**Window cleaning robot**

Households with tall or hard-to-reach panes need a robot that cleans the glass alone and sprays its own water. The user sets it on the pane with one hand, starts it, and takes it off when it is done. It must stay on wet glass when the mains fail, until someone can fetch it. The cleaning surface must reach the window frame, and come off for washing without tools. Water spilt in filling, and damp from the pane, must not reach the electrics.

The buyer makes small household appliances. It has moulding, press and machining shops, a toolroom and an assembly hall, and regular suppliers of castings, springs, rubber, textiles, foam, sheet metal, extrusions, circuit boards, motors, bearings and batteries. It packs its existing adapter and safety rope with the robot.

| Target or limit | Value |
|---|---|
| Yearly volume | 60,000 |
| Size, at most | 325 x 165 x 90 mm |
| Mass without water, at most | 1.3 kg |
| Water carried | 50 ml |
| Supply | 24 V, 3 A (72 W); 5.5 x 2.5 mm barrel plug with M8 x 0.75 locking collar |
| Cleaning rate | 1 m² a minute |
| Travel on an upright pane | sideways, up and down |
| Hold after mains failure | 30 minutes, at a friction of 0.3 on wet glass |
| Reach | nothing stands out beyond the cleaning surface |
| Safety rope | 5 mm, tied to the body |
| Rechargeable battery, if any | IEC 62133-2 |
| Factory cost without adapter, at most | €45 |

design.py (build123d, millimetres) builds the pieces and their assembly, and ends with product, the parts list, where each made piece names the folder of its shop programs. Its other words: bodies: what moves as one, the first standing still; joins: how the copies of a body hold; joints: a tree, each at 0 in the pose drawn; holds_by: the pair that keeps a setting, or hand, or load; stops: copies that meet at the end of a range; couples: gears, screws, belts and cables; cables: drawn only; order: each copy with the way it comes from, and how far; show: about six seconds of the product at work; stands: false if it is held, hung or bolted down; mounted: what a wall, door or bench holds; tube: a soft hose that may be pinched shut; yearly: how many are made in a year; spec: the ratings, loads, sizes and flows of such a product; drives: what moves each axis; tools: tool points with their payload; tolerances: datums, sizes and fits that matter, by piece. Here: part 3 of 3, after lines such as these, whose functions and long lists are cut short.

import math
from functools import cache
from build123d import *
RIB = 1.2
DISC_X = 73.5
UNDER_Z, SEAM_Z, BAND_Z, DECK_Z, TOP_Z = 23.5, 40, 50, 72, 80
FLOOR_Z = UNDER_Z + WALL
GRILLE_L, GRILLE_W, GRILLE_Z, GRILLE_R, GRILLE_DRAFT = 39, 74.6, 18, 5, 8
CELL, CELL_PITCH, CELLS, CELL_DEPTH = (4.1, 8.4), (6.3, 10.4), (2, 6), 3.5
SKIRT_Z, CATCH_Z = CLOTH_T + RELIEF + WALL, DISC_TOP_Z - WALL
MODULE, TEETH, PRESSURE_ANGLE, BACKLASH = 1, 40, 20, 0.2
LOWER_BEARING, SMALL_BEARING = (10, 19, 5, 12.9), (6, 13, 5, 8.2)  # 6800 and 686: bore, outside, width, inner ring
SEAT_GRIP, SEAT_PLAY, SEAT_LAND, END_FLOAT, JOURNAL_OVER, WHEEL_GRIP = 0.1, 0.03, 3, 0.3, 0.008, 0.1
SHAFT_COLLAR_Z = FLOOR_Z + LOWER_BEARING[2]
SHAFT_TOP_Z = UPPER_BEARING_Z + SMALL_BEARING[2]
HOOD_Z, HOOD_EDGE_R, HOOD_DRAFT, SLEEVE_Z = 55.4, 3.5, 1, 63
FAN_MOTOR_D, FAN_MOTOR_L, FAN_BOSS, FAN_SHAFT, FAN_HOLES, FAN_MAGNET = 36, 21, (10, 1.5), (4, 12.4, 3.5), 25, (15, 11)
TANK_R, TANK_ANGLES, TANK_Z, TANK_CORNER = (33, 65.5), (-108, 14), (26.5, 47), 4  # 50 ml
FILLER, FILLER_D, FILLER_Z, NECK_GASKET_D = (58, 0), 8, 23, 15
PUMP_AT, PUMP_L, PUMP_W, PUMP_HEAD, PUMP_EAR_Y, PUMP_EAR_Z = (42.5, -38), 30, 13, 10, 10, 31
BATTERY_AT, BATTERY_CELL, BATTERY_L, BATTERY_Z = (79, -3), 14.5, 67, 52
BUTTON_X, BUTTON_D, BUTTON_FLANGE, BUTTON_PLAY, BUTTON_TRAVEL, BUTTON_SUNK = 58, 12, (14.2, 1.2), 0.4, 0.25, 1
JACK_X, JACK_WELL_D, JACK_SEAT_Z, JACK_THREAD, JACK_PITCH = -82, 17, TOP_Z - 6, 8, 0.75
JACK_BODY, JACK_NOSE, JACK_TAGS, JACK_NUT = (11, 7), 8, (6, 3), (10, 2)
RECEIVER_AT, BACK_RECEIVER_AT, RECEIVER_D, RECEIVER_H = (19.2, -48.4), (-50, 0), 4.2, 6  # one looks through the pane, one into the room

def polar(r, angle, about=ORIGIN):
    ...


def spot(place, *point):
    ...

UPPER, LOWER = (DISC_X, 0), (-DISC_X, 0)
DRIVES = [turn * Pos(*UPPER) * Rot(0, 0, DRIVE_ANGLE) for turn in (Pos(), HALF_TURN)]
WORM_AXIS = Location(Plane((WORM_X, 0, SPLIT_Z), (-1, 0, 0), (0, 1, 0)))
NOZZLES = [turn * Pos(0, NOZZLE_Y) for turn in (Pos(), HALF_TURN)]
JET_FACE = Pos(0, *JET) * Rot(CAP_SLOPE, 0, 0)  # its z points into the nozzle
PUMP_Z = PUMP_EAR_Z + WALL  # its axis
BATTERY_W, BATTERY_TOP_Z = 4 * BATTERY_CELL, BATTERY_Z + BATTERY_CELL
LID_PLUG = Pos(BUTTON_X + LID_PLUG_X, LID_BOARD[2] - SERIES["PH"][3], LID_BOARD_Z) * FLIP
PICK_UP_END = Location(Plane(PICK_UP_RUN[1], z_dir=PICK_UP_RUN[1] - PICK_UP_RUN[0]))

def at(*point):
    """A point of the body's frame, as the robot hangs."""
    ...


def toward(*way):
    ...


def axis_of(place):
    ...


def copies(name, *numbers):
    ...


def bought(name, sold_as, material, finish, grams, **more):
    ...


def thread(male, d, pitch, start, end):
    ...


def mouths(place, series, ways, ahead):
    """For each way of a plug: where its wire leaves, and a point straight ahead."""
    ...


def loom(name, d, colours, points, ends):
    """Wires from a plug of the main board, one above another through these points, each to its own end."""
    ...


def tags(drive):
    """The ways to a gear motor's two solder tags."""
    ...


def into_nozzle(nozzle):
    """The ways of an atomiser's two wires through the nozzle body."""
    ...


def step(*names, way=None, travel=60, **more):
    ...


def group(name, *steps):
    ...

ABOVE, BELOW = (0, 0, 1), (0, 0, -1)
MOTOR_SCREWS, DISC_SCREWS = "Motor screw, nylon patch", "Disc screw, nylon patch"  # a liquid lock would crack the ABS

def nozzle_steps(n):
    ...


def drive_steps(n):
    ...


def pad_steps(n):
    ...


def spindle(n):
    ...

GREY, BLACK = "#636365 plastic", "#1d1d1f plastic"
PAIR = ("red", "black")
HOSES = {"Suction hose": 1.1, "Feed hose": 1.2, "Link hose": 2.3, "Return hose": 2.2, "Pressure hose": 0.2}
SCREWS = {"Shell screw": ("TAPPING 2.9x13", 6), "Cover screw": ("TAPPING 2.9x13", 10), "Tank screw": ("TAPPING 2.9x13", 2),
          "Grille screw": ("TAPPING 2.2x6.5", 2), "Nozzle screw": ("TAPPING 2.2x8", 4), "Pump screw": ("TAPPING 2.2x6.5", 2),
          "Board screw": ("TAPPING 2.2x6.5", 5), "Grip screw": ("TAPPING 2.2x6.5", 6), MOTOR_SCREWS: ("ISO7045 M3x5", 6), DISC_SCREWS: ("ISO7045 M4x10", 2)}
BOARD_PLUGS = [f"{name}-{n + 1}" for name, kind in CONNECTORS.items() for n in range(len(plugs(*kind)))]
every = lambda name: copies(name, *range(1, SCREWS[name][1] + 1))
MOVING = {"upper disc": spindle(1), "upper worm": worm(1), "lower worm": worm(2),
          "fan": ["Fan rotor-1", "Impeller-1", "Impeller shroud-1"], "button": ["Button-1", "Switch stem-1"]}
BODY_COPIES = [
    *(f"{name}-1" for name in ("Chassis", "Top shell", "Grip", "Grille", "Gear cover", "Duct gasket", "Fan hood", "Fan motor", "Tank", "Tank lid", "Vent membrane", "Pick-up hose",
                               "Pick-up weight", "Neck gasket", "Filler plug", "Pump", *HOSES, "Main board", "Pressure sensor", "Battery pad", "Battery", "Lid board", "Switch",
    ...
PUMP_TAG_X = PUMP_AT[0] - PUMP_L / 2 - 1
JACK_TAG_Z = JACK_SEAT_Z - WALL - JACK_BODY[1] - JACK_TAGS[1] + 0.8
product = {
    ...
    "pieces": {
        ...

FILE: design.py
        **bought("Socket nut", "panel nut M8 x 0.75, 10 across flats", "brass, nickel-plated", "nickel", 0.6, threads=[thread(False, JACK_THREAD, JACK_PITCH, (0, 0, 0), (0, 0, JACK_NUT[1]))]),
        **bought("Remote receiver", "infrared receiver 38 kHz, 3.3 V, on a three-core lead", "epoxy", BLACK, 0.3),
        **{name: {"bought": size} for name, (size, _) in SCREWS.items()},
    },
    "bodies": {"lower disc": spindle(2), "body": BODY_COPIES, **MOVING},
    # The ring's lugs snap into the disc, and a hand pulls them off again over their ramps. The cloth's elastic hem holds it on the ring.
    # Gaskets, vent membrane and battery pad are self-adhesive.
    "joins": [
        ["Duct gasket-1", "Gear cover-1", "glue"], ["Impeller-1", "Impeller shroud-1", "weld"], ["Impeller-1", "Fan rotor-1", "glue"],
        ["Tank-1", "Tank lid-1", "weld"], ["Filler plug-1", "Tank-1", "press"], ["Battery pad-1", "Gear cover-1", "glue"], ["Battery-1", "Battery pad-1", "glue"],
        ["Vent membrane-1", "Tank lid-1", "glue"], ["Pick-up hose-1", "Tank lid-1", "press"], ["Pick-up hose-1", "Pick-up weight-1", "press"], ["Neck gasket-1", "Tank-1", "glue"],
        ["Receiver window-1", "Chassis-1", "glue"], ["Receiver window-2", "Grip-1", "glue"],
        ["Pressure sensor-1", "Main board-1", "solder"], ["Switch-1", "Lid board-1", "solder"], ["Lid connector-2", "Lid board-1", "solder"],
        *([plug, "Main board-1", "solder"] for plug in BOARD_PLUGS),
        *([f"{name}-1", end, "press"] for name, ends in zip(HOSES, (("Tank lid-1", "Pump-1"), ("Pump-1", "Nozzle body-2"), ("Nozzle body-2", "Nozzle body-1"),
                                                                   ("Nozzle body-1", "Tank lid-1"), ("Gear cover-1", "Pressure sensor-1"))) for end in ends),
        *(join for n in (1, 2) for join in (
            [f"Worm wheel-{n}", f"Disc shaft-{n}", "press"],
            [f"Chassis bearing inner ring-{n}", f"Disc shaft-{n}", "press"], [f"Cover bearing inner ring-{n}", f"Disc shaft-{n}", "press"],
            [f"Chassis bearing outer ring-{n}", "Chassis-1", "press"], *([f"Worm bearing inner ring-{k}", f"Worm-{n}", "press"] for k in (2 * n - 1, 2 * n)),
            [f"Rotary seal-{n}", "Chassis-1", "glue"], [f"Cloth ring-{n}", f"Disc-{n}", "snap"], [f"Hem elastic-{n}", f"Cloth-{n}", "sew"],
            [f"Remote receiver-{n}", f"Receiver window-{n}", "glue"])),
    ],
    "joints": [
        {"name": "lower disc", "type": "hinge", "on": "lower disc", "moves": "body", "at": at(*LOWER, SHAFT_COLLAR_Z), "axis": toward(*ABOVE)},
        {"name": "upper disc", "type": "hinge", "on": "body", "moves": "upper disc", "at": at(*UPPER, SHAFT_COLLAR_Z), "axis": toward(*ABOVE)},
        *({"name": name, "type": "hinge", "on": "body", "moves": name, "at": at(*spot(drive * WORM_AXIS, 0, 0, 0)), "axis": axis_of(drive * WORM_AXIS)}
          for name, drive in zip(("upper worm", "lower worm"), DRIVES)),
        {"name": "fan", "type": "hinge", "on": "body", "moves": "fan", "at": at(0, 0, HOOD_Z), "axis": toward(*ABOVE)},
        {"name": "button", "type": "slide", "on": "body", "moves": "button", "at": at(BUTTON_X, 0, TOP_Z - BUTTON_SUNK), "axis": toward(*BELOW), "range": [-BUTTON_PLAY, BUTTON_TRAVEL],
         "holds_by": ["Switch stem-1", "Switch-1"]},
    ],
    "stops": [{"joint": "button", "at": -BUTTON_PLAY, "between": ["Button-1", "Light guide-1"]}, {"joint": "button", "at": BUTTON_TRAVEL, "between": ["Switch stem-1", "Switch-1"]}],
    "couples": [{"follows": "upper worm", "drive": "upper disc", "ratio": -TEETH, "between": ["Worm-1", "Worm wheel-1"]},
                {"follows": "lower worm", "drive": "lower disc", "ratio": TEETH, "between": ["Worm-2", "Worm wheel-2"]}],
    # The worm stages, with their bearings, pass on 39% of the motors' work at a friction of 0.14. The peak is where the bridges limit the current, at 0.65 A.
    # The fan's driver holds its supply current to 1.5 A, so it gives its peak only while it runs up.
    "drives": [*({"joint": name, "by": [f"Gear motor-{n}", f"Gear motor shaft-{n}"], "rated": 1.3, "peak": 1.75, "speed": 124} for n, name in ((1, "upper disc"), (2, "lower disc"))),
               {"joint": "fan", "by": ["Fan motor-1", "Fan rotor-1"], "rated": 0.014, "peak": 0.02, "speed": 120000}],

    # Rails: VIN 24 V 3 A from the adapter, by the DC socket, the supply lead and a 4 A time-lag fuse; VBAT 14.8 V 3 A from the battery;
    #   VSYS for fan, bridges and atomisers: VIN through a diode, or, when the mains fail, 22 V from the battery's step-up converter U8; 3.3 V 2 A from the step-down converter U2.
    #   Q8 holds U8 off while VIN stands over 20 V, so the battery stays full on the mains; the controller stops the discs when VIN falls under 21 V.
    # VIN gives 2.65 A at rated load, and 2.95 A with both bridges at their limit. The battery gives 1.9 A, and 2.4 A when nearly flat.
    # Battery: charged by U7 to 16.8 V at 0.3 A, which ends the charge and reads the thermistor by itself; it is held off while the robot runs.
    #   Q4 switches the battery in, and latches: the controller has to release it, and a reset leaves battery and fan on.
    #   Gauge U9 counts the battery's energy, and the controller refuses to start on less than 14.3 Wh.
    # Fan motor: VSYS 1.5 A at most, speed input and tacho output of the controller U1, by the fan lead.
    # Gear motors: bridges U3 and U4, 0.5 A rated and 0.65 A peak, with current sensing, by the red and black pairs.
    # Pump: 3.3 V 0.2 A, switched by Q1. Atomisers: 160 kHz from Q2 and Q3, by their twin leads. With the controller, they take 0.15 A of VSYS.
    # Gear motors (PH), pump (ZH) and atomisers (PicoBlade) each have a two-way plug of their own series, so no lead fits another kind's socket.
    # Inertial sensor U5 and pressure sensor U6 sit on the main board. Both receivers, button and lamps: 3.3 V, by their leads.
    # The adapter with its lead, the safety rope and the remote control are accessories, and are left out.
    # The button stops the discs. There is no emergency stop: the fan has to run on, or the robot falls.
    "cables": [
        *loom("near atomiser", 0.8, PAIR, [(-38, 47, 51), (-22, 48, 46), (-9, 55.5, 45)], into_nozzle(NOZZLES[0])),
        *loom("far atomiser", 0.8, PAIR, [(-38, -52, 53.5), (-24, -53.5, 51.5), (-10, -56, 46.5)], into_nozzle(NOZZLES[1])[::-1]),
        *loom("upper motor", 1.2, PAIR, [(-44, 50, 50), (-26, 44, 45), (-12, 43.5, 44)], [[(3, 43, 46), (10, 47, 49), *tags(DRIVES[0])[0]], [(0, 42, 48), *tags(DRIVES[0])[1]]]),
        *loom("lower motor", 1.2, PAIR, [(-60, -51, 56.5), (-42, -46, 56), (-32, -47, 54)], [[(-21, -51.5, 53), *tags(DRIVES[1])[0]], [(-19, -45, 52.5), *tags(DRIVES[1])[1]]]),
        *loom("pump", 1, PAIR, [(-52, -46, 63), (-32, -37, 65), (-8, -33, 62), (14, -33.5, 60)],
              [[(PUMP_TAG_X, y, 58), (PUMP_TAG_X, y, 47), *((PUMP_TAG_X, PUMP_AT[1] + side * 3.5, PUMP_Z + rise) for rise in (7, 0.7))] for side, y in ((1, -34), (-1, -36))]),
        *loom("receiver", 0.9, (*PAIR, "white"), [(-44, -44, 65.5), (-20, -38, 66.5), (2, -38, 65), (17.5, -45, 61)],
              [[(RECEIVER_AT[0] + x, RECEIVER_AT[1], z) for z in (51, UNDER_Z + RIB + RECEIVER_H)] for x in (1, 0, -1)]),
        *loom("back receiver", 0.9, (*PAIR, "white"), [(-78, -48, 63), (-70, -42, 66), (-58, -28, 65.5), (-51, -12, 65)],
              [[(BACK_RECEIVER_AT[0] + x, BACK_RECEIVER_AT[1], z) for z in (65, TOP_Z - RIB - RECEIVER_H)] for x in (-1, 0, 1)]),
        *loom("fan", 1.3, (*PAIR, "blue", "yellow"), [(-51, 45.5, 64), (-40, 32, 66), (-26, 19, 66)],
              [[(*polar(FAN_MOTOR_D / 2, 144), 68 - 1.3 * k)] for k in range(4)]),
        *loom("lid", 0.9, (*PAIR, "white", "blue"), [(-71, 53, 60), (-58, 52, 61.5), (-42, 41, 65.5), (-15, 34, 65), (12, 34, 65), (30, 33, 65)],
              [way[::-1] for way in mouths(LID_PLUG, "PH", 4, 12)]),
        *loom("battery", 1.3, (*PAIR, "white"), [(-76, 57, 55.5), (-52, 49.5, 59.5), (-32, 40.5, 63), (0, 38.5, 63.5), (22, 40, 63), (42, 41, 61)],
              [[(x, y, 59.3) for y in (39, BATTERY_AT[1] + BATTERY_W / 2)] for x in (56.5, 54.5, 52.5)]),
        *loom("supply", 1.4, PAIR, [],
              [[(x + 5, -52, 63), (x + 11, -43, 66.5), (x + 11, -28, 66), (tag, -16, JACK_TAG_Z), (tag, -0.2, JACK_TAG_Z)]
               for x, tag in ((-95, JACK_X - JACK_TAGS[0] / 2), (-92.5, JACK_X + JACK_TAGS[0] / 2))]),
    ],
    # Leads are soldered to their units beforehand, and plugged in before the top goes on; they have no steps of their own
    "order": [
        step("Chassis-1"), step("Grille-1", way=BELOW), step(*every("Grille screw"), way=BELOW),
        *nozzle_steps(1), *nozzle_steps(2), step("Receiver window-1", way=ABOVE), step("Remote receiver-1", way=ABOVE),
        *drive_steps(1), *drive_steps(2),
        group("cover", step("Gear cover-1"), step("Duct gasket-1", way=BELOW), step("Pressure hose-1", way=ABOVE), step("Battery pad-1", way=ABOVE)),
        step("@cover", way=ABOVE), step(*every("Cover screw")[:6], way=ABOVE),
        group("impeller", step("Impeller-1"), step("Impeller shroud-1", way=BELOW)),
        group("fan", step("Fan hood-1"), step("Fan motor-1", "Fan rotor-1", way=ABOVE), step(*copies(MOTOR_SCREWS, 5, 6), way=BELOW), step("@impeller", way=BELOW)),
        step("@fan", way=ABOVE), step(*every("Cover screw")[6:], way=ABOVE),
        step("Pump-1", way=ABOVE), step(*every("Pump screw"), way=ABOVE),
        group("pick-up", step("Pick-up hose-1"), step("Pick-up weight-1", way=tuple(PICK_UP_END.z_axis.direction))),
        group("tank lid", step("Tank lid-1"), step("@pick-up", way=BELOW)),
        group("tank", step("Tank-1"), step("@tank lid", way=ABOVE), step("Vent membrane-1", way=ABOVE), step("Neck gasket-1", way=BELOW)), step("@tank", way=ABOVE), step(*every("Tank screw"), way=ABOVE),
        *(step(f"{name} hose-1", way=ABOVE) for name in ("Suction", "Link", "Feed", "Return")),
        group("main board", step("Main board-1"), step(*BOARD_PLUGS, way=ABOVE), step("Pressure sensor-1", way=BELOW)),
        step("@main board", way=ABOVE), step(*every("Board screw")[:3], way=ABOVE), step("Battery-1", way=ABOVE),
        group("lid board", step("Lid board-1"), step("Switch-1", "Switch stem-1", way=ABOVE), step("Lid connector-2", way=BELOW)),
        group("top", step("Grip-1"), step("Light guide-1", way=BELOW), step("Button-1", way=BELOW), step("@lid board", way=BELOW), step(*every("Board screw")[3:], way=BELOW),
              step("Receiver window-2", way=BELOW), step("Remote receiver-2", way=BELOW),
              step("DC socket-1", way=BELOW), step("Socket nut-1", way=ABOVE), step("Top shell-1", way=BELOW), step(*every("Grip screw"), way=BELOW)),
        step("@top", way=ABOVE), step(*every("Shell screw"), way=BELOW), step("Filler plug-1", way=BELOW),
        *pad_steps(1), *pad_steps(2),
    ],
    "show": [
        {"move": {"button": BUTTON_TRAVEL}, "seconds": 0.3},
        {"move": {"button": 0, "fan": 1440}, "seconds": 0.7},
        {"move": {"lower disc": 40, "upper disc": -110, "fan": 5040}, "seconds": 1.5},
        {"move": {"lower disc": -40, "upper disc": 110, "fan": 11520}, "seconds": 3},
        {"move": {"lower disc": 0, "upper disc": 0, "fan": 15120}, "seconds": 1.5},
    ],
    "tools": [{"on": "Cloth-1", "at": at(*UPPER, 0), "payload_kg": 0.05}],
    "tolerances": {name: {"features": [{"at": [x, 0, z], "d": d, "size": [-0.07, 0.07]} for x in (DISC_X, -DISC_X)]}
                   for name, d, z in (("Chassis", LOWER_BEARING[1] - SEAT_GRIP, FLOOR_Z + 2), ("Gear cover", SMALL_BEARING[1] + SEAT_PLAY, SHAFT_TOP_Z - 1))},
    "stands": False,
    "mounted": ["Cloth-2"],  # the fan's suction holds both cloths on the pane, and nothing is fixed to it
    # "watts" is the adapter's rating. The fan's 67 m/s give 2.7 to 3 kPa, which press the cloths on with 62 to 69 N against a weight of 12 N.
    "spec": {"size": [146, 80, 290], "grams": 1140, "volts": 24, "watts": 72, "run_hours": 0.5,
             "flows": [*({"of": "air", "bar": 0.03, "in": at(side * (DISC_X - 25), 6, SKIRT_Z), "out": at(CELL_PITCH[0] / 2, side * 2.5 * CELL_PITCH[1], GRILLE_Z + 1)} for side in (1, -1)),
                       *({"of": "water", "bar": 0.3, "in": at(*polar(*FILLER, UPPER), TANK_Z[0] + 8), "out": at(*spot(nozzle * JET_FACE, 0, 0, 1))} for nozzle in NOZZLES)]},
}
